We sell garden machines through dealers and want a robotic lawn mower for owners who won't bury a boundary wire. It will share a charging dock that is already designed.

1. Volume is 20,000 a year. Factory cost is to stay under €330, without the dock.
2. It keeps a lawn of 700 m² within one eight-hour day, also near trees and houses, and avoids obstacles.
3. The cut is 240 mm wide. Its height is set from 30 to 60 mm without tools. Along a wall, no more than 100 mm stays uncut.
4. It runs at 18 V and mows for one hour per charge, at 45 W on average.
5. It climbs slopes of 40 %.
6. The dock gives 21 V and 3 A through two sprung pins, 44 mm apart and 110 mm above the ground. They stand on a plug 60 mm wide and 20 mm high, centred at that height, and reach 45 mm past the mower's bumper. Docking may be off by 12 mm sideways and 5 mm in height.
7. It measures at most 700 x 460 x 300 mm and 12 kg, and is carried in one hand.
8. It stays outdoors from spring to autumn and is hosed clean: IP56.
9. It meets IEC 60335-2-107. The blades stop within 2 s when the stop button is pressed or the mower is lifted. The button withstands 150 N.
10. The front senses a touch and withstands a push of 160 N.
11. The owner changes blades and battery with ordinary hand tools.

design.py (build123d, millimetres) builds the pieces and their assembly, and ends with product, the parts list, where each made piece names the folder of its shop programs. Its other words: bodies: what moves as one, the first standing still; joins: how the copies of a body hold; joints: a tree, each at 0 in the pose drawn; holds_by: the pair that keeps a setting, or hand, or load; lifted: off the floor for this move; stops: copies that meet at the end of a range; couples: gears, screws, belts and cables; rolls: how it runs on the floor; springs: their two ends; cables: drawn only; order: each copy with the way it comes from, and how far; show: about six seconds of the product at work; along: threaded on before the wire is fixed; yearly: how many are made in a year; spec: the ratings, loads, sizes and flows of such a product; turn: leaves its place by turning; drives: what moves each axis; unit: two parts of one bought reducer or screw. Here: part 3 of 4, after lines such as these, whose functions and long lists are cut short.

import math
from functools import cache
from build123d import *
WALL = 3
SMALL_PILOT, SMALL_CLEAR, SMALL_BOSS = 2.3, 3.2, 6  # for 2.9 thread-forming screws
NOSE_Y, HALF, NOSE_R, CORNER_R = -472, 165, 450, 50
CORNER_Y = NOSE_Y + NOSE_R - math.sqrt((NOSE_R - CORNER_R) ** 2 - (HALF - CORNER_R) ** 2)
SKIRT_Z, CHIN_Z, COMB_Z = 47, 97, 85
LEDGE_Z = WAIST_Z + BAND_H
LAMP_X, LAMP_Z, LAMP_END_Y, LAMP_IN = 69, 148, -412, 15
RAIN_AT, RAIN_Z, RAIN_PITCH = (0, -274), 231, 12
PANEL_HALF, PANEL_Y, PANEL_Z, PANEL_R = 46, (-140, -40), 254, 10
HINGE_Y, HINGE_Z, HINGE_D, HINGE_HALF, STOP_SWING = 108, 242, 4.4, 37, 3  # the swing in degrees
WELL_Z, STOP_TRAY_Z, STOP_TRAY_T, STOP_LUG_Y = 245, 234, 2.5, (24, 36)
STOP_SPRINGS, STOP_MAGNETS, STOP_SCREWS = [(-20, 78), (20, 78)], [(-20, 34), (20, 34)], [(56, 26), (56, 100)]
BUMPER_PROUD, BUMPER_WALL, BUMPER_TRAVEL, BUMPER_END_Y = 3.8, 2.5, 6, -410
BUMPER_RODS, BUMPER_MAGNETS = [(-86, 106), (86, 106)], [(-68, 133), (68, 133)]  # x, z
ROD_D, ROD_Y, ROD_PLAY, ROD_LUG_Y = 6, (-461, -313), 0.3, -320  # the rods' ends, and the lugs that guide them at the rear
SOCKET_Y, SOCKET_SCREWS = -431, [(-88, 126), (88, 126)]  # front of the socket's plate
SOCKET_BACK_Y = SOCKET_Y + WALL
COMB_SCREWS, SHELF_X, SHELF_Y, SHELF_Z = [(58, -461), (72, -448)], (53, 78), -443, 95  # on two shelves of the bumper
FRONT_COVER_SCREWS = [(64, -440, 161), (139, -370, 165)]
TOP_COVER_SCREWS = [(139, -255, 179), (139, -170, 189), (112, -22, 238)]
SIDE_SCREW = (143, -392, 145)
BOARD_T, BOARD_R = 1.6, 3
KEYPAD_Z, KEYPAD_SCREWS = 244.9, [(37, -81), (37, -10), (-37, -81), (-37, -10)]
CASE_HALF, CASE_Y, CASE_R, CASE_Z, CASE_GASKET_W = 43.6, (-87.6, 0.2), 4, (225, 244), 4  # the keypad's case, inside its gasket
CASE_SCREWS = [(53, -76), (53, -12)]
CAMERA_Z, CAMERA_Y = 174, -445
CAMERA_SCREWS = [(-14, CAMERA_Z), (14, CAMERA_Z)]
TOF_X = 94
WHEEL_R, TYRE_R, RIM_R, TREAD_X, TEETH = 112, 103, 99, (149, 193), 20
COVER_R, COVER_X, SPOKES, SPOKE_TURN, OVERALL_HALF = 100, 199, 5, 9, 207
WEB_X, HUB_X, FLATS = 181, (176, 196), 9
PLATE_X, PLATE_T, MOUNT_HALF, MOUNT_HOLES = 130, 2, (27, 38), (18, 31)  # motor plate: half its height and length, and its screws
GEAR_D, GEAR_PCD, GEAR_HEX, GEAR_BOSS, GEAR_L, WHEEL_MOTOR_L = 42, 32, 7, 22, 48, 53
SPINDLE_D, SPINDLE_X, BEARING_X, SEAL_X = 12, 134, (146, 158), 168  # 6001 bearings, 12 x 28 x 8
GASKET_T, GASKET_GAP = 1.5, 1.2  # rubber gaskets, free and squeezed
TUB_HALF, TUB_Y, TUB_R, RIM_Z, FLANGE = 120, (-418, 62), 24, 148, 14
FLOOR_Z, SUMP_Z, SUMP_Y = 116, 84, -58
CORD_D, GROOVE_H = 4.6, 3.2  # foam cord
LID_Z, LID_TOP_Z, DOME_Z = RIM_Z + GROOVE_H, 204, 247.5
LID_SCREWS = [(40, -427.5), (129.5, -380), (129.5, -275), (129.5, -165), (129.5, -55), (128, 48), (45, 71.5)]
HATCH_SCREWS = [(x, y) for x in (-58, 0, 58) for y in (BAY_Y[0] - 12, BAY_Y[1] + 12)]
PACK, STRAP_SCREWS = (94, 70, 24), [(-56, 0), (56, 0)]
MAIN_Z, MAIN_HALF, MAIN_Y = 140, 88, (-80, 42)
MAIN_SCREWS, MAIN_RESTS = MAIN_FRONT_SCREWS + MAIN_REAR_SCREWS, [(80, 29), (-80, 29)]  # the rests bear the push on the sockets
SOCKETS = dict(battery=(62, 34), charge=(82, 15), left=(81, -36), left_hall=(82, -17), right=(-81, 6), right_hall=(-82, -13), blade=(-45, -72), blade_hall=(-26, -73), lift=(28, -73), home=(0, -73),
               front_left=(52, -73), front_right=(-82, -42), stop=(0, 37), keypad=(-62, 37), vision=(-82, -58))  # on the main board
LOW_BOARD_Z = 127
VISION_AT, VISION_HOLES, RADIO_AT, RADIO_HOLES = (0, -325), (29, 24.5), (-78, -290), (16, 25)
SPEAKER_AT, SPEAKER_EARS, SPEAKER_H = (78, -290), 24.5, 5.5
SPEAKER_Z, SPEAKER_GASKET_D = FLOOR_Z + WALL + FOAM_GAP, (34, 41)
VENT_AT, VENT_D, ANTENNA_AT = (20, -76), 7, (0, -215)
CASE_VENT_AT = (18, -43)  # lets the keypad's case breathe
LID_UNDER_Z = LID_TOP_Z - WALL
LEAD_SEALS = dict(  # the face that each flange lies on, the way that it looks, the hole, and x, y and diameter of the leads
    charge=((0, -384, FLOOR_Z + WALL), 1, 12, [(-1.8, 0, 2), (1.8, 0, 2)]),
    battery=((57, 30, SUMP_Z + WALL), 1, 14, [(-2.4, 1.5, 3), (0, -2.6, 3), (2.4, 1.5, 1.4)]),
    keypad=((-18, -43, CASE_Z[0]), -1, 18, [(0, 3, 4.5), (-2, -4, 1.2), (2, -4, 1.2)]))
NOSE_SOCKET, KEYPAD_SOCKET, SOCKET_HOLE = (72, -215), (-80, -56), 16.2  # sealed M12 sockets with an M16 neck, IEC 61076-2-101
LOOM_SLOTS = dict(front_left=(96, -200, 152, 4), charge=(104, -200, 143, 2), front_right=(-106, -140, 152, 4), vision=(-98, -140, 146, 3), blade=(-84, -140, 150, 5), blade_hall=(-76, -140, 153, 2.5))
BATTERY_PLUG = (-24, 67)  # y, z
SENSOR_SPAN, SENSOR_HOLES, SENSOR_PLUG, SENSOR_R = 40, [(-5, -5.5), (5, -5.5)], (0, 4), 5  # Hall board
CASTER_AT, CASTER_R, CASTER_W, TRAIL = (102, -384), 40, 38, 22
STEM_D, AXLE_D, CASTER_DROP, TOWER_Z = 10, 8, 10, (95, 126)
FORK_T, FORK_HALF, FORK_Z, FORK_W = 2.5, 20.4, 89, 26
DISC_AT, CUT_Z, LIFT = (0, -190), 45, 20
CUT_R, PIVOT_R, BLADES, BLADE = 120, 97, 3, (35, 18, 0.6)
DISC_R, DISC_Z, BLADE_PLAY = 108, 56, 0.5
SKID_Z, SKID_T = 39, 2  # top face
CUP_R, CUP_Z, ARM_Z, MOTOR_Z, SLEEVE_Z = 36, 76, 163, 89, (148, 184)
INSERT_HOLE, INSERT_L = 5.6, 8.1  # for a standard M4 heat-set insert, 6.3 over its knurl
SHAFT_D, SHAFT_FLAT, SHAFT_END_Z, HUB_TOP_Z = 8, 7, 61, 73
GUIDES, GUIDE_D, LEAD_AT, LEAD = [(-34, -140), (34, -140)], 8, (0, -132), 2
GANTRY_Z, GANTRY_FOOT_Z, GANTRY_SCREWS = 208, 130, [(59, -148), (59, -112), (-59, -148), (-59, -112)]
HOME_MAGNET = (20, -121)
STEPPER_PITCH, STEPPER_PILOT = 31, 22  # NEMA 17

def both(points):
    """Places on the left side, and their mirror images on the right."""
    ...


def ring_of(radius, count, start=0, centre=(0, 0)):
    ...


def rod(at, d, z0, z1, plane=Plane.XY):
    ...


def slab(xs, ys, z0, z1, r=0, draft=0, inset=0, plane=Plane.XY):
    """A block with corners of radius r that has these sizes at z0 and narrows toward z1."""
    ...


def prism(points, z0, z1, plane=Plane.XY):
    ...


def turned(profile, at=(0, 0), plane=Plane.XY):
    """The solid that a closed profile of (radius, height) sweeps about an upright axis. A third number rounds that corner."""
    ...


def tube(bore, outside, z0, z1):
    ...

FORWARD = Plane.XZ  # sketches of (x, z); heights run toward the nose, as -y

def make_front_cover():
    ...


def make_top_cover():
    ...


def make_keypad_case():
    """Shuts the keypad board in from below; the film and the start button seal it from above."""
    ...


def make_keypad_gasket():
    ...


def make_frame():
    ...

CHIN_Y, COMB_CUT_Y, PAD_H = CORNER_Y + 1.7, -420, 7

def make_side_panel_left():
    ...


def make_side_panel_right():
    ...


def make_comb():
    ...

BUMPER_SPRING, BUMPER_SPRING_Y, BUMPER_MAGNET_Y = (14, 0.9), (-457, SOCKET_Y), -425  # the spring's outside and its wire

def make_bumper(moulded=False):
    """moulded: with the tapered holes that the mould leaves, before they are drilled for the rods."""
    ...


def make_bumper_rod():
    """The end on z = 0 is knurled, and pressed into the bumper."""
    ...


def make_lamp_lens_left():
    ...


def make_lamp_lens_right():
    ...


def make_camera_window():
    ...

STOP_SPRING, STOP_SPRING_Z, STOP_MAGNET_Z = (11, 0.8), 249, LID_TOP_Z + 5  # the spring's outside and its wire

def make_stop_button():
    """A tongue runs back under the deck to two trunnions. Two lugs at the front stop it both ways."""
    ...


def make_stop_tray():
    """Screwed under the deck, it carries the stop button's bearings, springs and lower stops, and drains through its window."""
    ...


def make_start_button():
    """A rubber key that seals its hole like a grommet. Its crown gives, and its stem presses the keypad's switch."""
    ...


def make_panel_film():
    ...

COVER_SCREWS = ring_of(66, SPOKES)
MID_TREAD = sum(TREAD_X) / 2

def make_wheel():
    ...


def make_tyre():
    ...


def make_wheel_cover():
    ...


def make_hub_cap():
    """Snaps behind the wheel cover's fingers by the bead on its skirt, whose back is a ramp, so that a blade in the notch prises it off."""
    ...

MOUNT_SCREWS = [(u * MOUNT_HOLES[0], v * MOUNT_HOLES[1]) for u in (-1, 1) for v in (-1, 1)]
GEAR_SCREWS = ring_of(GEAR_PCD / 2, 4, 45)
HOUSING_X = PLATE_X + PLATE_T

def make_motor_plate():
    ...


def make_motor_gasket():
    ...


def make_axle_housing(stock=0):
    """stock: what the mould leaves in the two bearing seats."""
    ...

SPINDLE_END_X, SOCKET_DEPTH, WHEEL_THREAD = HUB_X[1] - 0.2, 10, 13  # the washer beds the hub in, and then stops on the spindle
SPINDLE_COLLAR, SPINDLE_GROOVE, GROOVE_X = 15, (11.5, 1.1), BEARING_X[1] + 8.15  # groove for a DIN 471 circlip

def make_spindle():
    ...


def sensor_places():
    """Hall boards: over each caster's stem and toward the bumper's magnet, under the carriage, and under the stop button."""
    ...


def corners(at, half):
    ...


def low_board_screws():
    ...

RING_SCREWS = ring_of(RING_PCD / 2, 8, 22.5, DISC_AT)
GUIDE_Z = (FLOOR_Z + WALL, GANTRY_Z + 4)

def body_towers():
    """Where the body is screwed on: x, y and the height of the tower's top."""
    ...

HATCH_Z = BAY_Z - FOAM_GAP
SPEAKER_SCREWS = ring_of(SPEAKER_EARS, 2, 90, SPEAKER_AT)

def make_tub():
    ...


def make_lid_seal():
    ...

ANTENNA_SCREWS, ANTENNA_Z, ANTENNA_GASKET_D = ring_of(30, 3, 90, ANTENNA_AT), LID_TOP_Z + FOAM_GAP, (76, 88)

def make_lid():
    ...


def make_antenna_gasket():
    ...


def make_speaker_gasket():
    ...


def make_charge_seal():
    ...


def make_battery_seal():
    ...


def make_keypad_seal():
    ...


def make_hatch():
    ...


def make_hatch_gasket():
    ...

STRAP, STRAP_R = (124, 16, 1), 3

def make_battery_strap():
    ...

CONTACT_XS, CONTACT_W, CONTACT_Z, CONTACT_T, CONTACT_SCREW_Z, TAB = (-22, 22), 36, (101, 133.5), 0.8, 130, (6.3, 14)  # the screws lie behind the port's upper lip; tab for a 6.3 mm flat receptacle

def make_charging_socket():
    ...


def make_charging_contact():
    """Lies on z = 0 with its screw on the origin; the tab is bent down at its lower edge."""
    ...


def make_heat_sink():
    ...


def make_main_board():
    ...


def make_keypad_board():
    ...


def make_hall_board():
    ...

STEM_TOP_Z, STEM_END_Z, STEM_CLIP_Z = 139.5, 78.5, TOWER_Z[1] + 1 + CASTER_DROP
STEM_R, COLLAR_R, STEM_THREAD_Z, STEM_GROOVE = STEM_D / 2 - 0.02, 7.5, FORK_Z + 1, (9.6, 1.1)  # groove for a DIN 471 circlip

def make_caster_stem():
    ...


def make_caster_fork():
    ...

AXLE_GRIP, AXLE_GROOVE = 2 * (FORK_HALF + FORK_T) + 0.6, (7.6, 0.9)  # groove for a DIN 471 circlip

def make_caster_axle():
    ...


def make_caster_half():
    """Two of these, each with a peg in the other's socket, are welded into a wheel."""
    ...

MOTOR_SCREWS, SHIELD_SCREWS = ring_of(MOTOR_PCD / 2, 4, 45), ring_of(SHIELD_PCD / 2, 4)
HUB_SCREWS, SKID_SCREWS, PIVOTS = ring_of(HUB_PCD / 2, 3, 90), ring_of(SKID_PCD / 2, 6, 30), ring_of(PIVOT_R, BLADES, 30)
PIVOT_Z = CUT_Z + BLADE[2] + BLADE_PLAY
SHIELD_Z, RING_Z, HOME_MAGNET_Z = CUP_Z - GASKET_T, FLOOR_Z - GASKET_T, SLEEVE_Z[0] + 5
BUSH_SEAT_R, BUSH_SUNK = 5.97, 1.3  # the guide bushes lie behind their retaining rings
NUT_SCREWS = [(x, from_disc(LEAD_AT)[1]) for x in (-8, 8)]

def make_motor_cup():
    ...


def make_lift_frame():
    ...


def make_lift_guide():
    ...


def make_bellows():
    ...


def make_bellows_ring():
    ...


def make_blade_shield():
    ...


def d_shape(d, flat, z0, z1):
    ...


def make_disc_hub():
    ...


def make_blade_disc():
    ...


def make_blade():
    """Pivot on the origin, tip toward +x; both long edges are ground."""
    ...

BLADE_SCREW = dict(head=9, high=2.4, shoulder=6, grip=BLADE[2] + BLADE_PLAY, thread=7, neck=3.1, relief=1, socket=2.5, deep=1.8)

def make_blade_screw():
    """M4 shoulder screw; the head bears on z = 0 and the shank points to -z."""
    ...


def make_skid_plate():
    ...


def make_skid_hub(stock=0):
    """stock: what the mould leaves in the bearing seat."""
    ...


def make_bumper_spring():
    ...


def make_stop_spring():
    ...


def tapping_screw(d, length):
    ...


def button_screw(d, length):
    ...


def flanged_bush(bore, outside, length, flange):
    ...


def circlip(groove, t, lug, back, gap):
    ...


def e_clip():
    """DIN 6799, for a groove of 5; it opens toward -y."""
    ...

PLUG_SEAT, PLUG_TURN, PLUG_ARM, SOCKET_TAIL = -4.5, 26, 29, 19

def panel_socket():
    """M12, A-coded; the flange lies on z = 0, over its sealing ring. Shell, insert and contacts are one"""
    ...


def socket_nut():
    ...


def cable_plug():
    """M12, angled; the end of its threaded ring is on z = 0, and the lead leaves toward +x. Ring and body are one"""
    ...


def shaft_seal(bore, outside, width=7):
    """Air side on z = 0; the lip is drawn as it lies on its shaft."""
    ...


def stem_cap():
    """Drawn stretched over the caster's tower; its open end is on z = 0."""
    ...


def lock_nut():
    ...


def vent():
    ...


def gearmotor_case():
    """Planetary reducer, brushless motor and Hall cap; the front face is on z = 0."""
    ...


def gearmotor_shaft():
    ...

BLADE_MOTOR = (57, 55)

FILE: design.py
def blade_motor_case():
    d, length = BLADE_MOTOR
    case = turned([(4.05, -2), (11, -2), (11, 0), (d / 2, 0), (d / 2, 9), (d / 2 - 0.5, 9), (d / 2 - 0.5, length - 9), (d / 2, length - 9), (d / 2, length - 2), (d / 2 - 2, length), (12, length),
                   (11, length + 3), (0, length + 3), (0, length - 4), (4.05, length - 4)])
    return case.cut(*[rod(at, 4, 0, 7) for at in MOTOR_SCREWS])


def blade_motor_shaft():
    end = SHAFT_END_Z - MOTOR_Z
    return (d_shape(SHAFT_D, SHAFT_FLAT, end, end + 13) + rod((0, 0), SHAFT_D, end + 13, BLADE_MOTOR[1] - 4.1)) - rod((0, 0), 4, end, end + 12)


LEAD_SCREW_L = 80


def stepper_case():
    """NEMA 17, 34 long; the flange is on z = 0, the body below, the socket at -y."""
    half, cut = 21.15, 4.5
    outline = [p for k in range(4) for p in (Vector(half, cut - half).rotate(Axis.Z, 90 * k), Vector(half, half - cut).rotate(Axis.Z, 90 * k))]
    case = prism([(p.X, p.Y) for p in outline], -34, 0) + rod((0, 0), STEPPER_PILOT, 0, 2)
    return case.cut(rod((0, 0), 8.1, -7, 2), slab((-8, 8), (-27, -15), -31, -26), *[rod(at, 3, 0, -4.5) for at in corners((0, 0), (STEPPER_PITCH / 2,) * 2)])


def stepper_nut():
    """The flange's bearing face is on z = 0, the barrel above."""
    return (tube(8, 10.2, -5, 10) + tube(8, 22, -3.5, 0)).cut(*[rod(at, 3.5, -3.5, 0) for at in ring_of(8, 4)])


def battery_pack():
    pack = slab((-PACK[0] / 2, PACK[0] / 2), (-PACK[1] / 2, PACK[1] / 2), 0, PACK[2])
    return pack.fillet(4, pack.edges()) - Pos(0, 0, PACK[2] - SUMP_Z) * battery_plug()


def battery_plug():
    y, z = BATTERY_PLUG
    return slab((PACK[0] / 2 - 5, PACK[0] / 2 + 8), (y - 6, y + 6), z - 2.6, z + 2.6)


def module(half, holes, *chips):
    """A bought circuit module: its board, and blocks (xs, ys, height) for shields and sockets."""
    board = slab((-half[0], half[0]), (-half[1], half[1]), 0, BOARD_T, r=3).cut(*[rod(at, SMALL_CLEAR, 0, BOARD_T) for at in holes])
    return board.fuse(*[slab(xs, ys, BOARD_T, BOARD_T + high) for xs, ys, high in chips])


def vision_module():
    return module((42, 28), corners((0, 0), VISION_HOLES), ((-12, 12), (-12, 12), 3), ((34, 41), (-16, -2), 6), ((34, 41), (2, 16), 6), ((-41, -34), (-16, -2), 6), ((-41, -34), (2, 16), 6))


def radio_module():
    return module((20, 29), corners((0, 0), RADIO_HOLES), ((-13, 13), (-18, 2), 3), ((-9, 9), (5, 19), 3), ((-6, 6), (22, 28), 6), ((14, 19), (-3, 3), 3))


def camera_module():
    """Looks along +z from its board's front face."""
    board = slab((-19, 19), (-10, 10), -BOARD_T, 0, r=2).cut(*[rod((x, 0), SMALL_CLEAR, -2, 0) for x, z in CAMERA_SCREWS])
    return board.fuse(slab((-8, 8), (-8, 8), 0, 3), turned([(0, 3), (6, 3), (6, 6), (7, 6), (7, 9), (4.5, 9), (0, 8.4)]), slab((-5, 5), (-3, 3), -BOARD_T, -6))


def ranging_module():
    """Hangs under z = 0 and looks toward -y."""
    return slab((-9, 9), (0, 7), -8.5, 0) + slab((-3.2, 3.2), (-1.5, 0), -7, -3)


def lamp_module():
    return slab((-9, 9), (0, 5), -8.5, 0).fuse(*[rod((x, -5), 4, 0, 1.5, FORWARD) for x in (-5.5, 0, 5.5)])


def antenna():
    body = turned([(0, 0), (45, 0), (45, 8), (42, 19), (34, 24.4), (0, 24.4)])
    return body.cut(*[rod((x - ANTENNA_AT[0], y - ANTENNA_AT[1]), 3, 0, 6) for x, y in ANTENNA_SCREWS])


def speaker():
    body = turned([(17.4, 0), (20, 0), (20, 1.5), (16.3, 3.7), (8.5, 3.7), (8.5, SPEAKER_H), (0, SPEAKER_H), (0, 2.2), (8, 2.6), (17.4, 1)])
    bracket = slab((-5, 5), (-SPEAKER_EARS - 4, SPEAKER_EARS + 4), SPEAKER_H, SPEAKER_H + 0.6, r=3)
    return body + bracket.cut(*[rod(at, SMALL_CLEAR, 0, 9) for at in ring_of(SPEAKER_EARS, 2, 90)])


# ---------------------------------------------------------------- places
SIDES = (1, -1)
UPSIDE_DOWN, FACING_FRONT, FACING_REAR = Rot(180, 0, 0), Rot(90, 0, 0), Rot(-90, 0, 0)
CUTTER = Pos(*DISC_AT)
CHIP_Z = LOW_BOARD_Z + BOARD_T + 3


def from_above(points, z, origin=Pos()):
    return [origin * Pos(x, y, z) for x, y in points]


def from_below(points, z, origin=Pos()):
    return [origin * Pos(x, y, z) * UPSIDE_DOWN for x, y in points]


def across(points, y, facing=FACING_FRONT):
    return [Pos(x, y, z) * facing for x, z in points]


def axle(side, x=0):
    return Plane((side * x, 0, WHEEL_R), x_dir=(0, 0, 1), z_dir=(side, 0, 0)).location


def wheel_at(side, x=0):
    return axle(side, x) * Rot(0, 0, side * SPOKE_TURN)


def caster(side, z=0):
    return Pos(side * CASTER_AT[0], CASTER_AT[1], z)


def caster_hub(side, out=0):
    return caster(side) * Pos(0, TRAIL, CASTER_R) * Rot(0, 90 * side, 0) * Pos(0, 0, out)


def behind_lens(side, turn, inset):
    """A place under the ledge, that looks out of the nose or, from 16 degrees on, out of the corner."""
    centre, radius = ((0, NOSE_Y + NOSE_R), NOSE_R) if turn < 16 else ((side * (HALF - CORNER_R), CORNER_Y), CORNER_R)
    return Pos(*centre, LEDGE_Z - WALL) * Rot(0, 0, side * turn) * Pos(0, inset - radius, 0)


TOF_TURN = math.degrees(math.asin(TOF_X / (NOSE_R - LAMP_IN)))
TOF_PLACES, LAMP_PLACES = [behind_lens(side, TOF_TURN, LAMP_IN + 0.5) for side in SIDES], [behind_lens(side, 58, LAMP_IN + 1.5) for side in SIDES]
PIVOT_PLACES = [CUTTER * Pos(x, y, 0) * Rot(0, 0, math.degrees(math.atan2(y, x))) for x, y in PIVOTS]
NOSE_PLUG, KEYPAD_PLUG = (Pos(*at, LID_TOP_Z + PLUG_SEAT) * Rot(0, 0, turn) for at, turn in ((NOSE_SOCKET, -90), (KEYPAD_SOCKET, 90)))
STEPPER = Pos(*LEAD_AT, GANTRY_Z) * Rot(0, 0, 90) * Rot(0, 180, 0)

if __name__ == "__main__":
    long_screw, screw, board_screw, short_screw = tapping_screw(3.9, 19), tapping_screw(3.9, 13), tapping_screw(2.9, 9.5), tapping_screw(2.9, 6.5)
    motor_screw, washer, magnet, small_magnet = button_screw(4, 8), tube(4.3, 12, 0, 1), rod((0, 0), 8, 0, 3), rod((0, 0), 6, 0, 3)
    wheel, tyre, wheel_cover, hub_cap = make_wheel(), make_tyre(), make_wheel_cover(), make_hub_cap()
    housing, spindle, motor_plate, motor_gasket = make_axle_housing(), make_spindle(), make_motor_plate(), make_motor_gasket()
    stem, fork, caster_axle, caster_half = make_caster_stem(), make_caster_fork(), make_caster_axle(), make_caster_half()
    blade, blade_screw, guide, contact, hall_board = make_blade(), make_blade_screw(), make_lift_guide(), make_charging_contact(), make_hall_board()
    bumper_rod, bumper_spring, stop_spring = make_bumper_rod(), make_bumper_spring(), make_stop_spring()
    assembly = Compound(children=[
        # chassis
        make_tub(),  # Tub
        Pos(0, 0, RIM_Z + CORD_D / 2) * make_lid_seal(),  # Lid seal
        make_lid(),  # Lid
        *[place * screw for place in from_above(both(LID_SCREWS), LID_Z + WALL)],  # Lid screw
        Pos(LEAD_SEALS["charge"][0]) * make_charge_seal(),  # Charge lead seal
        Pos(LEAD_SEALS["battery"][0]) * make_battery_seal(),  # Battery lead seal
        Pos(*NOSE_SOCKET, LID_TOP_Z) * panel_socket(),  # Nose socket
        Pos(*KEYPAD_SOCKET, LID_TOP_Z) * panel_socket(),  # Keypad socket
        *[place * socket_nut() for place in from_below([NOSE_SOCKET, KEYPAD_SOCKET], LID_UNDER_Z)],  # Socket nut
        NOSE_PLUG * cable_plug(),  # Nose plug
        KEYPAD_PLUG * cable_plug(),  # Keypad plug
        *[Pos(*at, floor + WALL) * vent() for at, floor in ((VENT_AT, FLOOR_Z), (CASE_VENT_AT, CASE_Z[0]))],  # Vent
        # battery
        Pos(0, 0, SUMP_Z - PACK[2]) * battery_pack(),  # Battery pack
        battery_plug(),  # Battery plug
        Pos(0, 0, SUMP_Z - PACK[2] - STRAP[2]) * make_battery_strap(),  # Battery strap
        *[place * screw for place in from_below(STRAP_SCREWS, SUMP_Z - PACK[2] - STRAP[2])],  # Strap screw
        Pos(0, 0, HATCH_Z) * make_hatch_gasket(),  # Hatch gasket
        make_hatch(),  # Hatch
        *[place * tube(3, 4, -5, 0) for place in from_below(HATCH_SCREWS, HATCH_Z)],  # Hatch insert
        *[place * button_screw(3, 8) for place in from_below(HATCH_SCREWS, HATCH_Z - WALL)],  # Hatch screw
        # electronics
        Pos(0, 0, MAIN_Z) * make_main_board(),  # Main board
        *[place * board_screw for place in from_above(MAIN_SCREWS, MAIN_Z + BOARD_T)],  # Main board screw
        *[place * hall_board for place in sensor_places()],  # Hall board
        *[place * Pos(*at, BOARD_T) * board_screw for place in sensor_places() for at in SENSOR_HOLES],  # Hall board screw
        Pos(*VISION_AT, LOW_BOARD_Z) * vision_module(),  # Vision computer
        Pos(*VISION_AT, CHIP_Z) * make_heat_sink(),  # Heat sink
        Pos(*RADIO_AT, LOW_BOARD_Z) * radio_module(),  # Radio module
        *[place * board_screw for place in from_above(low_board_screws(), LOW_BOARD_Z + BOARD_T)],  # Module screw
        Pos(*SPEAKER_AT, FLOOR_Z + WALL) * make_speaker_gasket(),  # Speaker gasket
        Pos(*SPEAKER_AT, SPEAKER_Z) * speaker(),  # Speaker
        *[place * short_screw for place in from_above(SPEAKER_SCREWS, SPEAKER_Z + SPEAKER_H + 0.6)],  # Speaker screw
        Pos(*ANTENNA_AT, LID_TOP_Z) * make_antenna_gasket(),  # Antenna gasket
        Pos(*ANTENNA_AT, ANTENNA_Z) * antenna(),  # RTK antenna
        *[place * button_screw(3, 10) for place in from_below(ANTENNA_SCREWS, LID_UNDER_Z)],  # Antenna screw
        *[axle(side, PLATE_X) * gearmotor_case() for side in SIDES],  # Wheel gearmotor
        *[wheel_at(side, PLATE_X) * gearmotor_shaft() for side in SIDES],  # Gearmotor shaft
        *[axle(side, PLATE_X) * motor_plate for side in SIDES],  # Motor plate
        *[place * motor_screw for side in SIDES for place in from_above(GEAR_SCREWS, HOUSING_X, axle(side))],  # Gearmotor screw
        *[axle(side, x) * motor_gasket for side in SIDES for x in (PLATE_X - GASKET_T, HOUSING_X)],  # Motor gasket
        *[axle(side) * housing for side in SIDES],  # Axle housing
        *[place * long_screw for side in SIDES for place in from_above(MOUNT_SCREWS, HOUSING_X + 6, axle(side))],  # Housing screw
        *[axle(side, x) * tube(17.5, 28, 0, 8) for side in SIDES for x in BEARING_X],  # Wheel bearing outer
        *[axle(side, x) * tube(12, 17.1, 0, 8) for side in SIDES for x in BEARING_X],  # Wheel bearing inner
        *[wheel_at(side) * spindle for side in SIDES],  # Spindle
        *[axle(side, GROOVE_X + 0.05) * circlip(11.5, 1, 3.3, 1.8, 3.3) for side in SIDES],  # Spindle circlip
        *[axle(side, SEAL_X + 7) * UPSIDE_DOWN * shaft_seal(SPINDLE_D, 30) for side in SIDES],  # Spindle seal
        *[wheel_at(side) * wheel for side in SIDES],  # Wheel
        *[wheel_at(side) * tyre for side in SIDES],  # Tyre
        *[wheel_at(side) * wheel_cover for side in SIDES],  # Wheel cover

        *[place * screw for side in SIDES for place in from_below(COVER_SCREWS, WEB_X, wheel_at(side))],  # Wheel cover screw
        *[wheel_at(side, HUB_X[1]) * tube(5.3, 15, 0, 2) for side in SIDES],  # Wheel washer
        *[wheel_at(side, HUB_X[1] + 2) * button_screw(5, 12) for side in SIDES],  # Wheel screw
        *[wheel_at(side) * Rot(0, 0, -18) * hub_cap for side in SIDES],  # Hub cap
        # casters
        *[place * flanged_bush(10, 12, 10, 18) for side in SIDES for place in (caster(side, TOWER_Z[0]) * UPSIDE_DOWN, caster(side, TOWER_Z[1]))],  # Stem bush
        *[caster(side, STEM_TOP_Z - 20) * stem_cap() for side in SIDES],  # Stem cap
        *[caster(side) * stem for side in SIDES],  # Caster stem
        *[caster(side, STEM_CLIP_Z + 0.05) * circlip(9.6, 1, 3.3, 1.8, 2.4) for side in SIDES],  # Stem circlip
        *[caster(side, STEM_TOP_Z - 3) * small_magnet for side in SIDES],  # Stem magnet
        *[caster(side) * fork for side in SIDES],  # Caster fork
        *[caster(side, FORK_Z) * UPSIDE_DOWN * lock_nut() for side in SIDES],  # Stem nut
        *[caster_hub(side) * Rot(0, turn, 0) * caster_half for side in SIDES for turn in (0, 180)],  # Caster wheel half
        *[caster_hub(side) * Rot(0, turn, 0) * Pos(0, 0, CASTER_W / 2) * flanged_bush(8, 10, 10, 15) for side in SIDES for turn in (0, 180)],  # Caster wheel bush
        *[caster_hub(side, FORK_HALF + FORK_T) * UPSIDE_DOWN * caster_axle for side in SIDES],  # Caster axle
        *[caster_hub(side, FORK_HALF + FORK_T - AXLE_GRIP - 0.85) * circlip(7.6, 0.8, 3.2, 1.5, 1.8) for side in SIDES],  # Axle circlip
        # lift
        *[place * guide for place in from_above(GUIDES, GUIDE_Z[0])],  # Lift guide
        make_lift_frame(),  # Lift frame
        *[place * screw for place in from_above(GANTRY_SCREWS, GANTRY_FOOT_Z + WALL)],  # Lift frame screw
        STEPPER * stepper_case(),  # Lift motor
        STEPPER * rod((0, 0), 8, -6.9, LEAD_SCREW_L),  # Lead screw
        *[place * button_screw(3, 6) for place in from_below(corners(LEAD_AT, (STEPPER_PITCH / 2,) * 2), GANTRY_Z - WALL)],  # Lift motor screw
        Pos(*LEAD_AT, ARM_Z) * stepper_nut(),  # Lead nut
        *[place * board_screw for place in from_below(NUT_SCREWS, ARM_Z - 3.5, CUTTER)],  # Lead nut screw
        CUTTER * make_motor_cup(),  # Motor cup
        *[place * tube(8, 12, 0, 8) for z in (SLEEVE_Z[0] + BUSH_SUNK, SLEEVE_Z[1] - BUSH_SUNK - 8) for place in from_above(GUIDES, z)],  # Guide bush
        *[place * tube(8.6, 12, 0, 0.3) for z in (SLEEVE_Z[0] + BUSH_SUNK - 0.3, SLEEVE_Z[1] - BUSH_SUNK) for place in from_above(GUIDES, z)],  # Bush ring
        Pos(*HOME_MAGNET, HOME_MAGNET_Z) * tube(3.1, 10, 0, 3),  # Home magnet
        Pos(*HOME_MAGNET, HOME_MAGNET_Z) * UPSIDE_DOWN * board_screw,  # Magnet screw
        CUTTER * make_bellows(),  # Bellows
        CUTTER * make_bellows_ring(),  # Bellows ring
        *[place * screw for place in from_below(RING_SCREWS, RING_Z - WALL)],  # Ring screw
        # cutter
        Pos(*DISC_AT, MOTOR_Z) * blade_motor_case(),  # Blade motor
        Pos(*DISC_AT, MOTOR_Z) * blade_motor_shaft(),  # Blade motor shaft
        *[place * tube(4.2, 8, 0, 1) for place in from_below(MOTOR_SCREWS, MOTOR_Z - WALL, CUTTER)],  # Sealing washer
        *[place * button_screw(4, 10) for place in from_below(MOTOR_SCREWS, MOTOR_Z - WALL - 1, CUTTER)],  # Blade motor screw
        Pos(*DISC_AT, CUP_Z) * shaft_seal(SHAFT_D, 22),  # Blade shaft seal
        CUTTER * make_blade_shield(),  # Blade shield
        *[place * screw for place in from_below(SHIELD_SCREWS, SHIELD_Z - 2.6, CUTTER)],  # Shield screw
        CUTTER * make_disc_hub(),  # Disc hub
        CUTTER * make_blade_disc(),  # Blade disc
        *[place * motor_screw for place in from_below(HUB_SCREWS, DISC_Z, CUTTER)],  # Disc screw
        *[place * tube(4, INSERT_HOLE, -INSERT_L, 0) for place in from_below(PIVOTS, PIVOT_Z, CUTTER)],  # Blade insert
        *[place * Pos(0, 0, CUT_Z) * blade for place in PIVOT_PLACES],  # Blade
        *[place * blade_screw for place in from_below(PIVOTS, CUT_Z, CUTTER)],  # Blade screw
        CUTTER * make_skid_hub(),  # Skid hub
        Pos(*DISC_AT, SKID_Z) * tube(15.5, 26, 0, 8),  # Skid bearing outer
        Pos(*DISC_AT, SKID_Z) * tube(10, 15.1, 0, 8),  # Skid bearing inner
        Pos(*DISC_AT, SKID_Z - SKID_T) * make_skid_plate(),  # Skid plate
        *[place * board_screw for place in from_below(SKID_SCREWS, SKID_Z - SKID_T, CUTTER)],  # Skid screw
        Pos(*DISC_AT, SKID_Z - 1) * washer,  # Hub washer
        Pos(*DISC_AT, SKID_Z - 1) * UPSIDE_DOWN * button_screw(4, 30),  # Hub screw
        # body
        make_frame(),  # Shoulder frame
        make_front_cover(),  # Front cover
        make_top_cover(),  # Top cover
        *[Pos(x, y, z - 5) * UPSIDE_DOWN * screw for x, y, z in both(FRONT_COVER_SCREWS + TOP_COVER_SCREWS)],  # Cover screw
        make_side_panel_left(),  # Left side panel
        make_side_panel_right(),  # Right side panel
        *[Pos(x, y, z - PAD_H) * UPSIDE_DOWN * long_screw for x, y, z in both([SIDE_SCREW])],  # Side panel screw
        *[Pos(x, y, z - WALL) * UPSIDE_DOWN * long_screw for x, y, z in body_towers()],  # Body screw
        make_comb(),  # Comb
        *[place * screw for place in from_below(both(COMB_SCREWS), COMB_Z - WALL)],  # Comb screw
        make_lamp_lens_left(),  # Left lamp lens
        make_lamp_lens_right(),  # Right lamp lens
        *[place * ranging_module() for place in TOF_PLACES],  # Ranging sensor
        *[place * lamp_module() for place in LAMP_PLACES],  # Lamp
        make_camera_window(),  # Camera window
        Pos(0, CAMERA_Y, CAMERA_Z) * FACING_FRONT * camera_module(),  # Camera
        *[place * board_screw for place in across(CAMERA_SCREWS, CAMERA_Y + BOARD_T, FACING_REAR)],  # Camera screw
        Pos(0, 0, KEYPAD_Z) * make_keypad_board(),  # Keypad board
        *[place * tapping_screw(2.9, 8) for place in from_below(KEYPAD_SCREWS, KEYPAD_Z)],  # Keypad screw
        Pos(0, 0, CASE_Z[1]) * make_keypad_gasket(),  # Keypad gasket
        make_keypad_case(),  # Keypad case
        *[place * board_screw for place in from_below(both(CASE_SCREWS), CASE_Z[1] - 2.5)],  # Keypad case screw
        Pos(LEAD_SEALS["keypad"][0]) * UPSIDE_DOWN * make_keypad_seal(),  # Keypad lead seal
        Pos(0, 0, PANEL_Z) * make_panel_film(),  # Panel film
        make_start_button(),  # Start button
        *[Pos(side * RAIN_PITCH / 2, RAIN_AT[1], RAIN_Z - 7) * rod((0, 0), 3, 0, 10) for side in SIDES],  # Rain pin
        make_stop_button(),  # Stop button
        make_stop_tray(),  # Stop tray
        *[place * stop_spring for place in from_above(STOP_SPRINGS, STOP_TRAY_Z)],  # Stop spring
        *[place * screw for place in from_below(both(STOP_SCREWS), STOP_TRAY_Z - STOP_TRAY_T)],  # Stop screw
        *[place * magnet for place in from_above(STOP_MAGNETS, STOP_MAGNET_Z)],  # Stop magnet
        # nose
        make_charging_socket(),  # Charging socket
        *[place * screw for place in across(SOCKET_SCREWS, SOCKET_Y)],  # Socket screw
        *[place * contact for place in across([(x, CONTACT_SCREW_Z) for x in CONTACT_XS], SOCKET_Y)],  # Charging contact
        *[place * board_screw for place in across([(x, CONTACT_SCREW_Z) for x in CONTACT_XS], SOCKET_Y - CONTACT_T)],  # Contact screw
        make_bumper(),  # Bumper
        *[place * bumper_rod for place in across(BUMPER_RODS, ROD_Y[0], FACING_REAR)],  # Bumper rod
        *[place * bumper_spring for place in across(BUMPER_RODS, BUMPER_SPRING_Y[1])],  # Bumper spring
        *[place * e_clip() for place in across(BUMPER_RODS, SOCKET_BACK_Y, FACING_REAR)],  # Bumper clip
        *[place * rod((0, 0), 10, 0, 5) for place in across(BUMPER_MAGNETS, BUMPER_MAGNET_Y)],  # Bumper magnet
    ])


# ---------------------------------------------------------------- the product
GREY, DARK, BLACK, RED = "#4b4c4f plastic", "#38393b plastic", "#161617 plastic", "#c8100f plastic"
UP, DOWN, AHEAD, BEHIND = [0, 0, 1], [0, 0, -1], [0, -1, 0], [0, 1, 0]
WHEEL_MOTOR = "brushless planetary gear motor 42 mm, 18 V 25 W, 100:1, 4.5 N m, 36 rpm, Hall sensors, hexagon shaft"
CUTTER_MOTOR = "brushless motor 57 mm, 18 V 60 W, 2800 rpm, 0.2 N m, Hall sensors, two sealed ball bearings"
LIFT_MOTOR = "lead screw stepper motor 17 x 34, Tr8 x 2, 80 long, 1.3 A"


def made(name, material, finish, **more):
    return {name: {"folder": name.lower().replace(" ", "_"), "material": material, "finish": finish, **more}}


def bought(what, *names, **more):
    return {name: {"bought": what, **more} for name in names}


def bearing(size, name, *grams):
    return {f"{name} {ring}": {"bought": f"sealed ball bearing {size}", "material": "bearing steel 100Cr6", "finish": "steel", "grams": mass} for ring, mass in zip(("outer", "inner"), grams)}


def tapped(points, d, pitch, z0, z1):
    return [{"male": False, "d": d, "pitch": pitch, "from": [x, y, z0], "to": [x, y, z1]} for x, y in points]


def some(name, count, first=1):
    return [f"{name}-{k}" for k in range(first, first + count)]


def nth(n, *names, each=1):
    """The copies of these pieces that belong to the n-th of several like units."""
    return [copy for name in names for copy in some(name, each, (n - 1) * each + 1)]


def put(copies, way=None, travel=30, **more):
    return {"put": [copies] if isinstance(copies, str) else copies, **({"from": way, "travel": travel} if way else {}), **more}


def group(name, *steps):
    return {"group": name, "steps": list(steps)}


def heading(coming, going):
    """Straight on where a lead runs along an axis, as through a seal or a slot; else round the corner."""
    straight = [run for run in (coming, going) if sum(abs(v) > 0.01 for v in run) == 1]
    return min(straight, key=lambda run: run.length) if straight else coming.normalized() + going.normalized()


def sealed(name, lead, way):
    """Through its hole in a lead seal, upward (1) or downward (-1)."""
    (x, y, z), facing, hole, leads = LEAD_SEALS[name]
    u, v, d = leads[lead]
    return [(x + u, y + v, z - 2.5 * facing + way * k) for k in (-5, 5)]


def held(name, up=0):
    """Rearward through its slot in a loom holder."""
    x, y, z, d = LOOM_SLOTS[name]
    return [(x, y + k, z + up) for k in (-4, 4)]


def cable(d, finish, start, *points, end, moving=0):
    """A lead through these points, leaving the first and reaching the last in the given directions; the first few may ride on the carriage."""
    ways = [Vector(start), *[heading(Vector(p) - Vector(a), Vector(b) - Vector(p)) for a, p, b in zip(points, points[1:], points[2:])], Vector(end)]
    return {"d": d, "finish": finish, "through": [["carriage" if k < moving else "chassis", [round(v, 1) for v in p], [round(v, 3) for v in way.normalized()]] for k, (p, way) in enumerate(zip(points, ways))]}


def plug(name, high=8):
    return (*SOCKETS[name], MAIN_Z + BOARD_T + high)


def caster_steps(n, side):
    out, inward = [side, 0, 0], [-side, 0, 0]
    halves, bushes = nth(n, "Caster wheel half", each=2), nth(n, "Caster wheel bush", each=2)
    return [
        group(f"caster wheel {n}", put(halves[0]), put(halves[1], inward), put(bushes[0], out), put(bushes[1], inward)),
        group(f"caster {n}", put(f"Caster stem-{n}"), put(f"Stem magnet-{n}", UP), put(f"Caster fork-{n}", DOWN), put(f"Stem nut-{n}", DOWN, 20),
              put(f"@caster wheel {n}", DOWN, 70), put(f"Caster axle-{n}", out, 60), put(f"Axle circlip-{n}", inward, 10)),
        put(f"@caster {n}", DOWN, 70), put(f"Stem circlip-{n}", UP, 15), put(f"Stem cap-{n}", UP),
    ]


def drive_steps(n, side):
    out, inward = [side, 0, 0], [-side, 0, 0]
    outer, inner, gaskets = (nth(n, name, each=2) for name in ("Wheel bearing outer", "Wheel bearing inner", "Motor gasket"))
    return [
        group(f"gearmotor {n}", put(nth(n, "Wheel gearmotor", "Gearmotor shaft")), put(f"Motor plate-{n}", out), put(nth(n, "Gearmotor screw", each=4), out, 15),
              put(gaskets[0], inward, 110), put(gaskets[1], out)),
        # The spindle stands on the anvil with its collar for both bearings; the outer one is pressed by a sleeve that bears on both its rings
        group(f"spindle {n}", put(f"Spindle-{n}"), put([outer[0], inner[0]], out, 60)),
        group(f"axle {n}", put(f"Axle housing-{n}"), put(f"@spindle {n}", inward, 70), put([outer[1], inner[1]], out, 45),
              put(f"Spindle circlip-{n}", out), put(f"Spindle seal-{n}", out)),
        put(f"@gearmotor {n}", out, 130), put(f"@axle {n}", out, 60), put(nth(n, "Housing screw", each=4), out),
    ]


def wheel_steps(n, side):
    out, inward = [side, 0, 0], [-side, 0, 0]
    return [
        group(f"wheel {n}", put(f"Wheel-{n}"), put(f"Tyre-{n}", in_place="poured"),  # the tyre is moulded over the wheel
              put(f"Wheel cover-{n}", out), put(nth(n, "Wheel cover screw", each=SPOKES), inward, 20)),
        put(f"@wheel {n}", out, 70), put(f"Wheel washer-{n}", out), put(f"Wheel screw-{n}", out), put(f"Hub cap-{n}", out),
    ]


HANDS = [(1, "left", 1), (2, "right", -1)]
HALL_PLUGS = [tuple((place * Pos(*SENSOR_PLUG, BOARD_T + 6)).position) for place in sensor_places()]
TOF_PLUGS, LAMP_PLUGS = [tuple((place * Pos(0, 7, -4.5)).position) for place in TOF_PLACES], [tuple((place * Pos(0, 5, -4.5)).position) for place in LAMP_PLACES]
VISION_PLUG_Z = LOW_BOARD_Z + BOARD_T + 6
FLOOR_SEALS = ["Charge lead seal", "Battery lead seal"]
NOSE_MOUTH, KEYPAD_MOUTH = (tuple((place * Pos(PLUG_ARM, 0, PLUG_TURN)).position) for place in (NOSE_PLUG, KEYPAD_PLUG))
SOCKET_THREADS = [{"male": True, "d": 16, "pitch": 1.5, "from": [0, 0, -15], "to": [0, 0, 0]}, *tapped([(0, 0)], 12, 1, -5, 4)]
PLUG_THREADS = [{"male": True, "d": 12, "pitch": 1, "from": [0, 0, 0], "to": [0, 0, 8.5]}]

product = {
    "name": "Robotic lawn mower, 18 V, 240 mm cut",
    "yearly": 20000,
    "pieces": {
        # The foam is closed-cell EPDM
        **made("Tub", "PP-GF30", BLACK), **made("Lid", "PC-ABS", BLACK), **made("Lid seal", "foam", "black rubber"), **made("Antenna gasket", "foam", "black rubber"),
        **made("Speaker gasket", "foam", "black rubber"),
        **{name: entry for seal in [*FLOOR_SEALS, "Keypad lead seal"] for name, entry in made(seal, "rubber EPDM", "black rubber").items()},
        **made("Hatch", "PP-GF30", BLACK), **made("Hatch gasket", "foam", "black rubber"), **made("Battery strap", "stainless steel 304", "stainless steel"),
        **made("Main board", "FR4", "green"), **made("Hall board", "FR4", "green"), **made("Keypad board", "FR4", "green"), **made("Heat sink", "aluminium 6063-T6", "aluminium"),
        **made("Motor plate", "galvanised steel DX51D", "zinc steel"), **made("Motor gasket", "rubber EPDM", "black rubber"), **made("Axle housing", "PA6-GF30", BLACK),
        **made("Spindle", "stainless steel 303", "stainless steel", threads=tapped([(0, 0)], 5, 0.8, SPINDLE_END_X, SPINDLE_END_X - WHEEL_THREAD)),
        **made("Wheel", "PP-GF30", BLACK), **made("Tyre", "TPE", "black rubber"), **made("Wheel cover", "ASA", GREY), **made("Hub cap", "ASA", GREY),
        **made("Caster stem", "stainless steel 304", "stainless steel", threads=[{"male": True, "d": 8, "pitch": 1.25, "from": [0, 0, STEM_END_Z], "to": [0, 0, STEM_THREAD_Z]}]),
        **made("Caster fork", "structural steel S355", "black paint"), **made("Caster axle", "stainless steel 304", "stainless steel"),
        **made("Caster wheel half", "PA6", BLACK),
        **made("Lift guide", "stainless steel 304", "stainless steel"), **made("Lift frame", "PP-GF30", BLACK), **made("Motor cup", "PP-GF30", BLACK),
        **made("Bellows", "rubber EPDM", "black rubber"), **made("Bellows ring", "PP-GF30", BLACK), **made("Blade shield", "PP-GF30", BLACK),
        **made("Disc hub", "aluminium 6061-T6", "aluminium"), **made("Blade disc", "PA6-GF30", BLACK), **made("Blade", "stainless steel 420", "stainless steel"),
        **made("Blade screw", "bolt steel 23MnB4", "zinc steel", threads=[{"male": True, "d": 4, "pitch": 0.7, "from": [0, 0, -BLADE_SCREW["grip"] - BLADE_SCREW["relief"]], "to": [0, 0, -BLADE_SCREW["grip"] - BLADE_SCREW["thread"]]}]),
        **made("Skid hub", "PA6-GF30", BLACK), **made("Skid plate", "aluminium 5052-H32", "aluminium"),
        **made("Shoulder frame", "ASA", GREY), **made("Front cover", "ASA", DARK), **made("Top cover", "ASA", DARK), **made("Left side panel", "ASA", GREY), **made("Right side panel", "ASA", GREY),
        **made("Comb", "ASA", RED), **made("Bumper", "ASA", GREY), **made("Left lamp lens", "PC", "#1d1e20 plastic"), **made("Right lamp lens", "PC", "#1d1e20 plastic"),
        # The lamp lenses are smoked and pass light, and the film is clear over the lamps and gives over the keys
        **made("Camera window", "PC", "clear"), **made("Panel film", "PET", BLACK, flexible=True), **made("Start button", "silicone", "#b4b5b7 rubber"), **made("Stop button", "ASA", RED),
        **made("Stop tray", "PP-GF30", BLACK), **made("Keypad case", "PC-ABS", BLACK), **made("Keypad gasket", "foam", "black rubber"),
        **made("Stop spring", "stainless steel 304", "stainless steel"), **made("Bumper spring", "stainless steel 304", "stainless steel"), **made("Bumper rod", "stainless steel 304", "stainless steel"),
        **made("Charging socket", "PC-ABS V0", BLACK), **made("Charging contact", "brass C260", "nickel"),
        **bought("TAPPING 3.9x13", "Lid screw", "Strap screw", "Wheel cover screw", "Lift frame screw", "Ring screw", "Shield screw", "Cover screw", "Comb screw", "Stop screw", "Socket screw", finish="stainless steel"),
        **bought("TAPPING 3.9x19", "Housing screw", "Side panel screw", "Body screw", finish="stainless steel"),
        **bought("TAPPING 2.9x9.5", "Main board screw", "Hall board screw", "Module screw", "Lead nut screw", "Skid screw", "Camera screw", "Contact screw", "Magnet screw", "Keypad case screw", finish="stainless steel"),
        **bought("TAPPING 2.9x8", "Keypad screw", finish="stainless steel"), **bought("TAPPING 2.9x6.5", "Speaker screw"), **bought("ISO7380 M3x6", "Lift motor screw"),
        **bought("ISO7380 M3x8", "Hatch screw", finish="stainless steel"), **bought("ISO7380 M3x10", "Antenna screw"), **bought("ISO7380 M4x10", "Blade motor screw", finish="stainless steel"),
        **bought("ISO7380 M4x8", "Gearmotor screw", "Disc screw", finish="stainless steel"), **bought("ISO7380 M4x30", "Hub screw", finish="stainless steel"),
        **bought("ISO7380 M5x12", "Wheel screw", finish="stainless steel"), **bought("ISO7040 M8", "Stem nut", finish="stainless steel"), **bought("INSERT M3x5", "Hatch insert"),
        **bought("brass heat-set insert M4 x 8.1, knurl 6.3, for a 5.6 hole", "Blade insert", material="brass", finish="brass", grams=1, threads=tapped([(0, 0)], 4, 0.7, 0, -INSERT_L)),
        **bought("DIN6799 5", "Bumper clip", finish="stainless steel", flexible=True),
        **bought("circular connector M12 A, 12 pins, panel, front mount, IP67, 30 V, 1.5 A", "Nose socket", material="brass, nickel plated", finish="nickel", grams=21.6, threads=SOCKET_THREADS),
        **bought("circular connector M12 A, 8 pins, panel, front mount, IP67, 30 V, 2 A", "Keypad socket", material="brass, nickel plated", finish="nickel", grams=21.1, threads=SOCKET_THREADS),
        **bought("panel nut M16 x 1.5, 19 across flats, 3 thick", "Socket nut", material="brass, nickel plated", finish="nickel", grams=2.8, threads=tapped([(0, 0)], 16, 1.5, 0, 3)),
        **bought("circular cable plug M12 A, 12 pins, angled, IP67, 30 V, 1.5 A", "Nose plug", material="PA66 and brass", finish=BLACK, grams=23, threads=PLUG_THREADS),
        **bought("circular cable plug M12 A, 8 pins, angled, IP67, 30 V, 2 A", "Keypad plug", material="PA66 and brass", finish=BLACK, grams=23, threads=PLUG_THREADS),
        **bought("large washer ISO 7093 M4 x 12", "Hub washer", material="stainless steel 304", finish="stainless steel", grams=0.8),
        **bought("heavy washer DIN 7349 5.3 x 15 x 2", "Wheel washer", material="stainless steel 304", finish="stainless steel", grams=2.4),
        **bearing("6001-2RS, 12 x 28 x 8", "Wheel bearing", 16, 6), **bearing("6000-2RS, 10 x 26 x 8", "Skid bearing", 14, 5),
        **bought("MAGNET 6x3", "Stem magnet"), **bought("MAGNET 8x3", "Stop magnet"), **bought("MAGNET 10x5", "Bumper magnet"), **bought("ISO2338 3x10", "Rain pin", finish="stainless steel"),
        **bought("shaft circlip DIN 471 12 x 1, groove 11.5 x 1.1", "Spindle circlip", material="spring steel", finish="blackened spring steel", grams=0.5, flexible=True),
        **bought("shaft circlip DIN 471 10 x 1, groove 9.6 x 1.1", "Stem circlip", material="stainless spring steel 301", finish="stainless steel", grams=0.43, flexible=True),
        **bought("shaft circlip DIN 471 8 x 0.8, groove 7.6 x 0.9", "Axle circlip", material="stainless spring steel 301", finish="stainless steel", grams=0.24, flexible=True),
        **bought("rotary shaft seal 12 x 30 x 7, type A, nbr", "Spindle seal", material="rubber", finish="black rubber", grams=8),
        **bought("rotary shaft seal 8 x 22 x 7, type A, nbr", "Blade shaft seal", material="rubber", finish="black rubber", grams=5.1),
        **bought("flanged plain bush 10 x 12 x 10, flange 18, plastic", "Stem bush", material="filled pa6 with solid lubricant", finish="dark grey plastic", grams=0.71),
        **bought("flanged plain bush 8 x 10 x 10, flange 15, plastic", "Caster wheel bush", material="filled pa6 with solid lubricant", finish="dark grey plastic", grams=0.55),
        **bought("sintered bronze bush 8 x 12 x 8", "Guide bush", material="sintered bronze SINT-A50, oil-soaked", finish="bronze", grams=3.3),
        **bought("round EPDM end cap for 19 mm tube, 21 deep", "Stem cap", material="rubber EPDM", finish="black rubber", grams=2),
        **bought("ring magnet 10 x 3.1 x 3, neodymium", "Home magnet", material="NdFeB", finish="chrome", grams=1.6),
        **bought("toothed push-in retaining ring for a 12 mm bore", "Bush ring", material="spring steel", finish="blackened spring steel", grams=0.13),
        **bought("bonded sealing washer 4.2 x 8 x 1, nitrile", "Sealing washer", material="stainless steel 304", finish="stainless steel", grams=0.25),
        **bought("keyed three-pole battery plug, 15 A", "Battery plug", material="PA66", finish="yellow plastic", grams=1.5),
        **bought("snap-in pressure vent with ePTFE membrane, for a 7 mm hole", "Vent", material="PBT", finish=BLACK, grams=0.5),
        **bought(WHEEL_MOTOR, "Wheel gearmotor", material="steel", finish="steel", grams=690, threads=tapped(GEAR_SCREWS, 4, 0.7, 0, -8)),
        **bought(WHEEL_MOTOR, "Gearmotor shaft", material="steel C45", finish="steel", grams=12),
        **bought(CUTTER_MOTOR, "Blade motor", material="steel and aluminium", finish="aluminium", grams=620, threads=tapped(MOTOR_SCREWS, 4, 0.7, 0, 7)),
        **bought(CUTTER_MOTOR, "Blade motor shaft", material="stainless steel 420", finish="steel", grams=31, threads=tapped([(0, 0)], 4, 0.7, SHAFT_END_Z - MOTOR_Z, SHAFT_END_Z - MOTOR_Z + 12)),
        **bought(LIFT_MOTOR, "Lift motor", material="laminated steel and aluminium", finish="black paint", grams=214, threads=tapped(corners((0, 0), (STEPPER_PITCH / 2,) * 2), 3, 0.5, 0, -4.5)),
        **bought(LIFT_MOTOR, "Lead screw", material="stainless steel 304", finish="steel", grams=29, threads=[{"male": True, "d": 8, "pitch": LEAD, "from": [0, 0, 3], "to": [0, 0, LEAD_SCREW_L]}]),
        **bought(LIFT_MOTOR, "Lead nut", material="brass", finish="brass", grams=14, threads=tapped([(0, 0)], 8, LEAD, -5, 10)),
        **bought("lithium-ion battery pack 18 V 3 Ah, five 18650 cells, with protection board, thermistor and socket", "Battery pack", material="cells in a plastic case", finish="#1f5fb0 plastic", grams=310),
        **bought("vision computer module 5 V 4 W, with camera, I2C and speaker ports", "Vision computer", material="FR4", finish="green", grams=45),
        **bought("RTK receiver, 4G, Wi-Fi and LoRa module 5 V 1.5 W, with inertial unit", "Radio module", material="FR4", finish="green", grams=28),
        **bought("RTK antenna 90 x 24.4, active, 3.3 V", "RTK antenna", material="ASA radome", finish="white plastic", grams=140, threads=tapped(ring_of(30, 3, 90), 3, 0.5, 0, 6)),
        **bought("sealed wide-angle camera module 5 V 0.6 W, M12 lens", "Camera", material="FR4 and glass", finish=BLACK, grams=12),
        **bought("potted time-of-flight sensor module 5 V 0.2 W", "Ranging sensor", material="FR4, potted", finish=BLACK, grams=2),
        **bought("potted white LED lamp module 5 V 0.3 W", "Lamp", material="FR4, potted", finish="white plastic", grams=2),
        **bought("waterproof loudspeaker 40 x 5.5, 8 ohm, 1 W, with bracket", "Speaker", material="zinc steel", finish="zinc steel", grams=15),
    },
    "bodies": {
        "chassis": ["Tub-1"],
        **{f"{hand} wheel": nth(n, "Wheel", "Tyre", "Wheel cover", "Hub cap", "Wheel washer", "Wheel screw", "Spindle", "Spindle circlip", "Gearmotor shaft")
           + nth(n, "Wheel bearing inner", each=2) + nth(n, "Wheel cover screw", each=SPOKES) for n, hand, side in HANDS},
        **{f"{hand} caster": nth(n, "Caster stem", "Stem circlip", "Stem magnet", "Caster fork", "Stem nut", "Caster axle", "Axle circlip") for n, hand, side in HANDS},
        **{f"{hand} caster wheel": nth(n, "Caster wheel half", "Caster wheel bush", each=2) for n, hand, side in HANDS},
        "carriage": nth(1, "Motor cup", "Lead nut", "Home magnet", "Magnet screw", "Blade motor", "Blade shaft seal", "Blade shield") + nth(1, "Guide bush", "Bush ring", "Sealing washer", "Blade motor screw", "Shield screw", each=4)
        + some("Lead nut screw", 2),
        "lead screw": ["Lead screw-1"],
        "disc": nth(1, "Blade motor shaft", "Disc hub", "Blade disc", "Skid bearing inner", "Hub washer", "Hub screw") + nth(1, "Disc screw", "Blade insert", "Blade screw", each=3),
        **{f"blade {n}": [f"Blade-{n}"] for n in range(1, BLADES + 1)},
        "skid plate": nth(1, "Skid plate", "Skid hub", "Skid bearing outer") + some("Skid screw", len(SKID_SCREWS)),
        "bumper": ["Bumper-1", "Comb-1"] + nth(1, "Bumper rod", "Bumper clip", "Bumper magnet", each=2) + some("Comb screw", 4),
        "stop button": ["Stop button-1"] + some("Stop magnet", 2),
    },
    # The brass inserts are knurled and set hot, lip seals and caps are 0.2 to 0.5 tighter than drawn, and the battery plug is held by its sprung contacts; all stand here as pressed
    # The screws of wheels, disc, blades and motors have a locking patch, and the magnets all turn the same pole to their sensors
    "joins": [
        *[[copy, "Tub-1", "press"] for copy in some("Stem bush", 4) + some("Hatch insert", 6) + some("Stem cap", 2)],
        *[[copy, "Motor cup-1", "press"] for copy in nth(1, "Guide bush", "Bush ring", each=4) + ["Blade shaft seal-1"]],
        *[[copy, "Blade disc-1", "press"] for copy in some("Blade insert", BLADES)], *[[copy, "Top cover-1", "glue"] for copy in some("Rain pin", 2)],
        ["Skid bearing outer-1", "Skid hub-1", "press"], ["Battery plug-1", "Battery pack-1", "press"], ["Start button-1", "Top cover-1", "snap"], ["Vent-1", "Tub-1", "snap"],
        *[[copy, "Tub-1", "snap"] for copy in nth(1, *FLOOR_SEALS)], ["Keypad lead seal-1", "Keypad case-1", "snap"], ["Vent-2", "Keypad case-1", "snap"],
        ["Heat sink-1", "Vision computer-1", "glue"], ["Panel film-1", "Top cover-1", "glue"], ["Camera window-1", "Front cover-1", "glue"],
        *[[copy, "Shoulder frame-1", "glue"] for copy in ["Left lamp lens-1", "Right lamp lens-1"] + nth(1, "Ranging sensor", "Lamp", each=2)],
        *[join for n, hand, side in HANDS for join in [
            [f"Tyre-{n}", f"Wheel-{n}", "overmould"], [f"Hub cap-{n}", f"Wheel cover-{n}", "snap"], [*nth(n, "Caster wheel half", each=2), "weld"],
            [f"Stem magnet-{n}", f"Caster stem-{n}", "glue"], [f"Stop magnet-{n}", "Stop button-1", "glue"], [f"Bumper magnet-{n}", "Bumper-1", "glue"],
            [f"Bumper rod-{n}", "Bumper-1", "press"], *[[copy, f"Motor plate-{n}", "glue"] for copy in nth(n, "Motor gasket", each=2)],
            *[[copy, f"Axle housing-{n}", "press"] for copy in nth(n, "Wheel bearing outer", each=2) + [f"Spindle seal-{n}"]],
            *[[copy, f"Spindle-{n}", "press"] for copy in nth(n, "Wheel bearing inner", each=2)],
        ]],
        *[[bush, half, "press"] for bush, half in zip(some("Caster wheel bush", 4), some("Caster wheel half", 4))],
    ],
    "joints": [
        *[{"name": f"{hand} wheel", "type": "hinge", "on": "chassis", "moves": f"{hand} wheel", "at": [side * MID_TREAD, 0, WHEEL_R], "axis": [1, 0, 0]} for n, hand, side in HANDS],
        {"name": "cutting height", "type": "slide", "on": "chassis", "moves": "carriage", "at": [*LEAD_AT, ARM_Z], "axis": UP, "range": [-LIFT, LIFT]},
        {"name": "lead screw", "type": "hinge", "on": "chassis", "moves": "lead screw", "at": [*LEAD_AT, GANTRY_Z], "axis": UP},
        {"name": "blade disc", "type": "hinge", "on": "carriage", "moves": "disc", "at": [*DISC_AT, MOTOR_Z], "axis": UP},
        *[{"name": f"blade {n}", "type": "hinge", "on": "disc", "moves": f"blade {n}", "at": [DISC_AT[0] + x, DISC_AT[1] + y, CUT_Z], "axis": UP} for n, (x, y) in enumerate(PIVOTS, 1)],
        {"name": "skid plate", "type": "hinge", "on": "disc", "moves": "skid plate", "at": [*DISC_AT, SKID_Z], "axis": UP},
        # The casters swivel without end, and drop by their own weight when the mower is lifted
        *[{"name": f"{hand} caster", "type": "turn-slide", "on": "chassis", "moves": f"{hand} caster", "at": [side * CASTER_AT[0], CASTER_AT[1], TOWER_Z[0]], "axis": UP,
           "range": {"slide": [-CASTER_DROP, 0], "turn": [-180, 180]}, "lifted": True, "holds_by": "load"} for n, hand, side in HANDS],
        *[{"name": f"{hand} caster wheel", "type": "hinge", "on": f"{hand} caster", "moves": f"{hand} caster wheel", "at": [side * CASTER_AT[0], CASTER_AT[1] + TRAIL, CASTER_R], "axis": [1, 0, 0]} for n, hand, side in HANDS],
        {"name": "bumper", "type": "slide", "on": "chassis", "moves": "bumper", "at": [0, SOCKET_Y, BUMPER_RODS[0][1]], "axis": BEHIND, "range": [0, BUMPER_TRAVEL]},
        {"name": "stop button", "type": "hinge", "on": "chassis", "moves": "stop button", "at": [0, HINGE_Y, HINGE_Z], "axis": [1, 0, 0], "range": [0, STOP_SWING]},
    ],
    "stops": [
        {"joint": "cutting height", "at": -LIFT, "between": ["Motor cup-1", "Tub-1"]}, {"joint": "cutting height", "at": LIFT, "between": ["Motor cup-1", "Lift frame-1"]},
        {"joint": "bumper", "at": 0, "between": ["Bumper clip-1", "Charging socket-1"]}, {"joint": "bumper", "at": BUMPER_TRAVEL, "between": ["Bumper-1", "Charging socket-1"]},
        {"joint": "stop button", "at": 0, "between": ["Stop button-1", "Shoulder frame-1"]}, {"joint": "stop button", "at": STOP_SWING, "between": ["Stop button-1", "Stop tray-1"]},
        *[stop for n, hand, side in HANDS for stop in [{"joint": f"{hand} caster.slide", "at": 0, "between": [f"Caster stem-{n}", f"Stem bush-{2 * n - 1}"]},
                                                        {"joint": f"{hand} caster.slide", "at": -CASTER_DROP, "between": [f"Stem circlip-{n}", f"Stem bush-{2 * n}"]}]],
    ],
    "couples": [{"follows": "lead screw", "drive": "cutting height", "ratio": -360 / LEAD, "between": ["Lead screw-1", "Lead nut-1"], "unit": True}],
    "drives": [
        *[{"joint": f"{hand} wheel", "by": nth(n, "Wheel gearmotor", "Gearmotor shaft"), "rated": 4.5, "peak": 9, "speed": 205} for n, hand, side in HANDS],
        {"joint": "blade disc", "by": ["Blade motor-1", "Blade motor shaft-1"], "rated": 0.2, "peak": 0.4, "speed": 16800},
        {"joint": "cutting height", "by": ["Lift motor-1", "Lead screw-1"], "rated": 60, "peak": 120, "speed": 4},
    ],
    "rolls": {"along": AHEAD, "wheels": [wheel for n, hand, side in HANDS for wheel in ([f"{hand} wheel", f"Tyre-{n}"], [f"{hand} caster wheel", *nth(n, "Caster wheel half", each=2)])]},
    "springs": [
        *[{"copy": f"Bumper spring-{n}", "from": ["chassis", [x, BUMPER_SPRING_Y[1], z]], "to": ["bumper", [x, BUMPER_SPRING_Y[0], z]]} for n, (x, z) in enumerate(BUMPER_RODS, 1)],
        *[{"copy": f"Stop spring-{n}", "from": ["chassis", [x, y, STOP_TRAY_Z]], "to": ["stop button", [x, y, STOP_SPRING_Z]]} for n, (x, y) in enumerate(STOP_SPRINGS, 1)],
        # The bellows is a seal, clamped at both ends; it stretches with the carriage like a weak spring, of 0.5 N a mm
        {"copy": "Bellows-1", "from": ["chassis", [*DISC_AT, FLOOR_Z]], "to": ["carriage", [*DISC_AT, CUP_Z - GASKET_T]]},
    ],
    # Rails. 18 V (21 V full), 8 A, 15 A peak: battery pack, J1, through the 15 A fuse. 21 V, 3 A: dock, J2, through the charging contacts, a shunt, the charge switch Q30 and a diode.
    #   System rail, 18 V, 0.6 A: from the dock through D5, or through D4 from the main switch Q31, which the power key closes and the controller holds. Switched off, the pack feeds nothing and the relay can't close.
    #   From it: 5 V, 3 A, step-down converter; 3.3 V, 0.3 A, regulator; 3.3 V, 0.1 A, the keypad's own regulator; 12 V, 50 mA, for the gate drivers.
    #   Drive rail, 18 V, 7.1 A, 14 A peak: behind the stop relay K1, 16 A DC. It is precharged before the relay closes, and measured, so that a welded contact is found.
    # Stop: the relay holds only while both sensors read 4 to 15 mT (9 at rest, 22 pressed), so a press, a lost magnet or a broken wire drops it, and a latch keeps it open until the start key is pressed.
    # Left and right wheel motor, 1.8 A (3.5 A peak): bridges with U12 to U17, J3 and J4, Hall sensors on J15 and J16. Blade motor, 3.5 A (7 A peak): bridge with U9 to U11, J5, Hall sensors on J6.
    #   Each bridge has its shunt, which an amplifier reads at its pads. Their gate drivers are fed ahead of the relay: after a stop, shorted windings halt the disc in under 2 s and brake the wheels.
    # Lift motor, 1 A a phase: driver U7, J7; the lead screw locks itself. Tilt sensor U18 stops the disc when the mower is tipped or carried.
    # Hall boards: stop button J8, home J9, left lift and bumper J10, right J11. Keypad, lamps of the panel and rain pins: J12, through the lid's keypad socket.
    # Vision computer, 5 V 1.5 A: J13; it feeds and reads the speaker, the radio module with its antenna and, through the lid's nose socket, camera, ranging sensors and head lamps.
    # The harness's plugs at boards and modules, its ties at the two holders, the sleeve that joins the nose's leads and the spare length that lets lid and body be laid aside aren't drawn
    "cables": [
        *[cable(d, colour, (1, 0, 0), (PACK[0] / 2 + 8, BATTERY_PLUG[0] + 4 - 4 * k, BATTERY_PLUG[1]), (62.8, -8, 71 - 4 * k), (62.8, 12, 71 - 4 * k), *sealed("battery", k, 1),
                (56 + 3.2 * k, 49, 122), (57 + 3.2 * k, 53, 156), (58 + 3.2 * k, 45, 176), (SOCKETS["battery"][0] + u, SOCKETS["battery"][1] + v, MAIN_Z + BOARD_T + 18), end=DOWN)
          for k, (d, colour, u, v) in enumerate(((3, "red rubber", -2.85, -2.85), (3, "black rubber", 2.85, -2.85), (1.4, "yellow rubber", 2.85, 2.85)))],
        *[cable(4, "black rubber", (-side, 0, 0), (side * (PLATE_X - GEAR_L - WHEEL_MOTOR_L), -6, WHEEL_R), (side * 13, -22, WHEEL_R), (side * 30, -40, 114), (side * 82, -40, 122), (side * 103, SOCKETS[hand][1] / 2 - 20, 150),
                (side * 94, SOCKETS[hand][1] - 2, 172), plug(hand, 11), end=DOWN) for n, hand, side in HANDS],
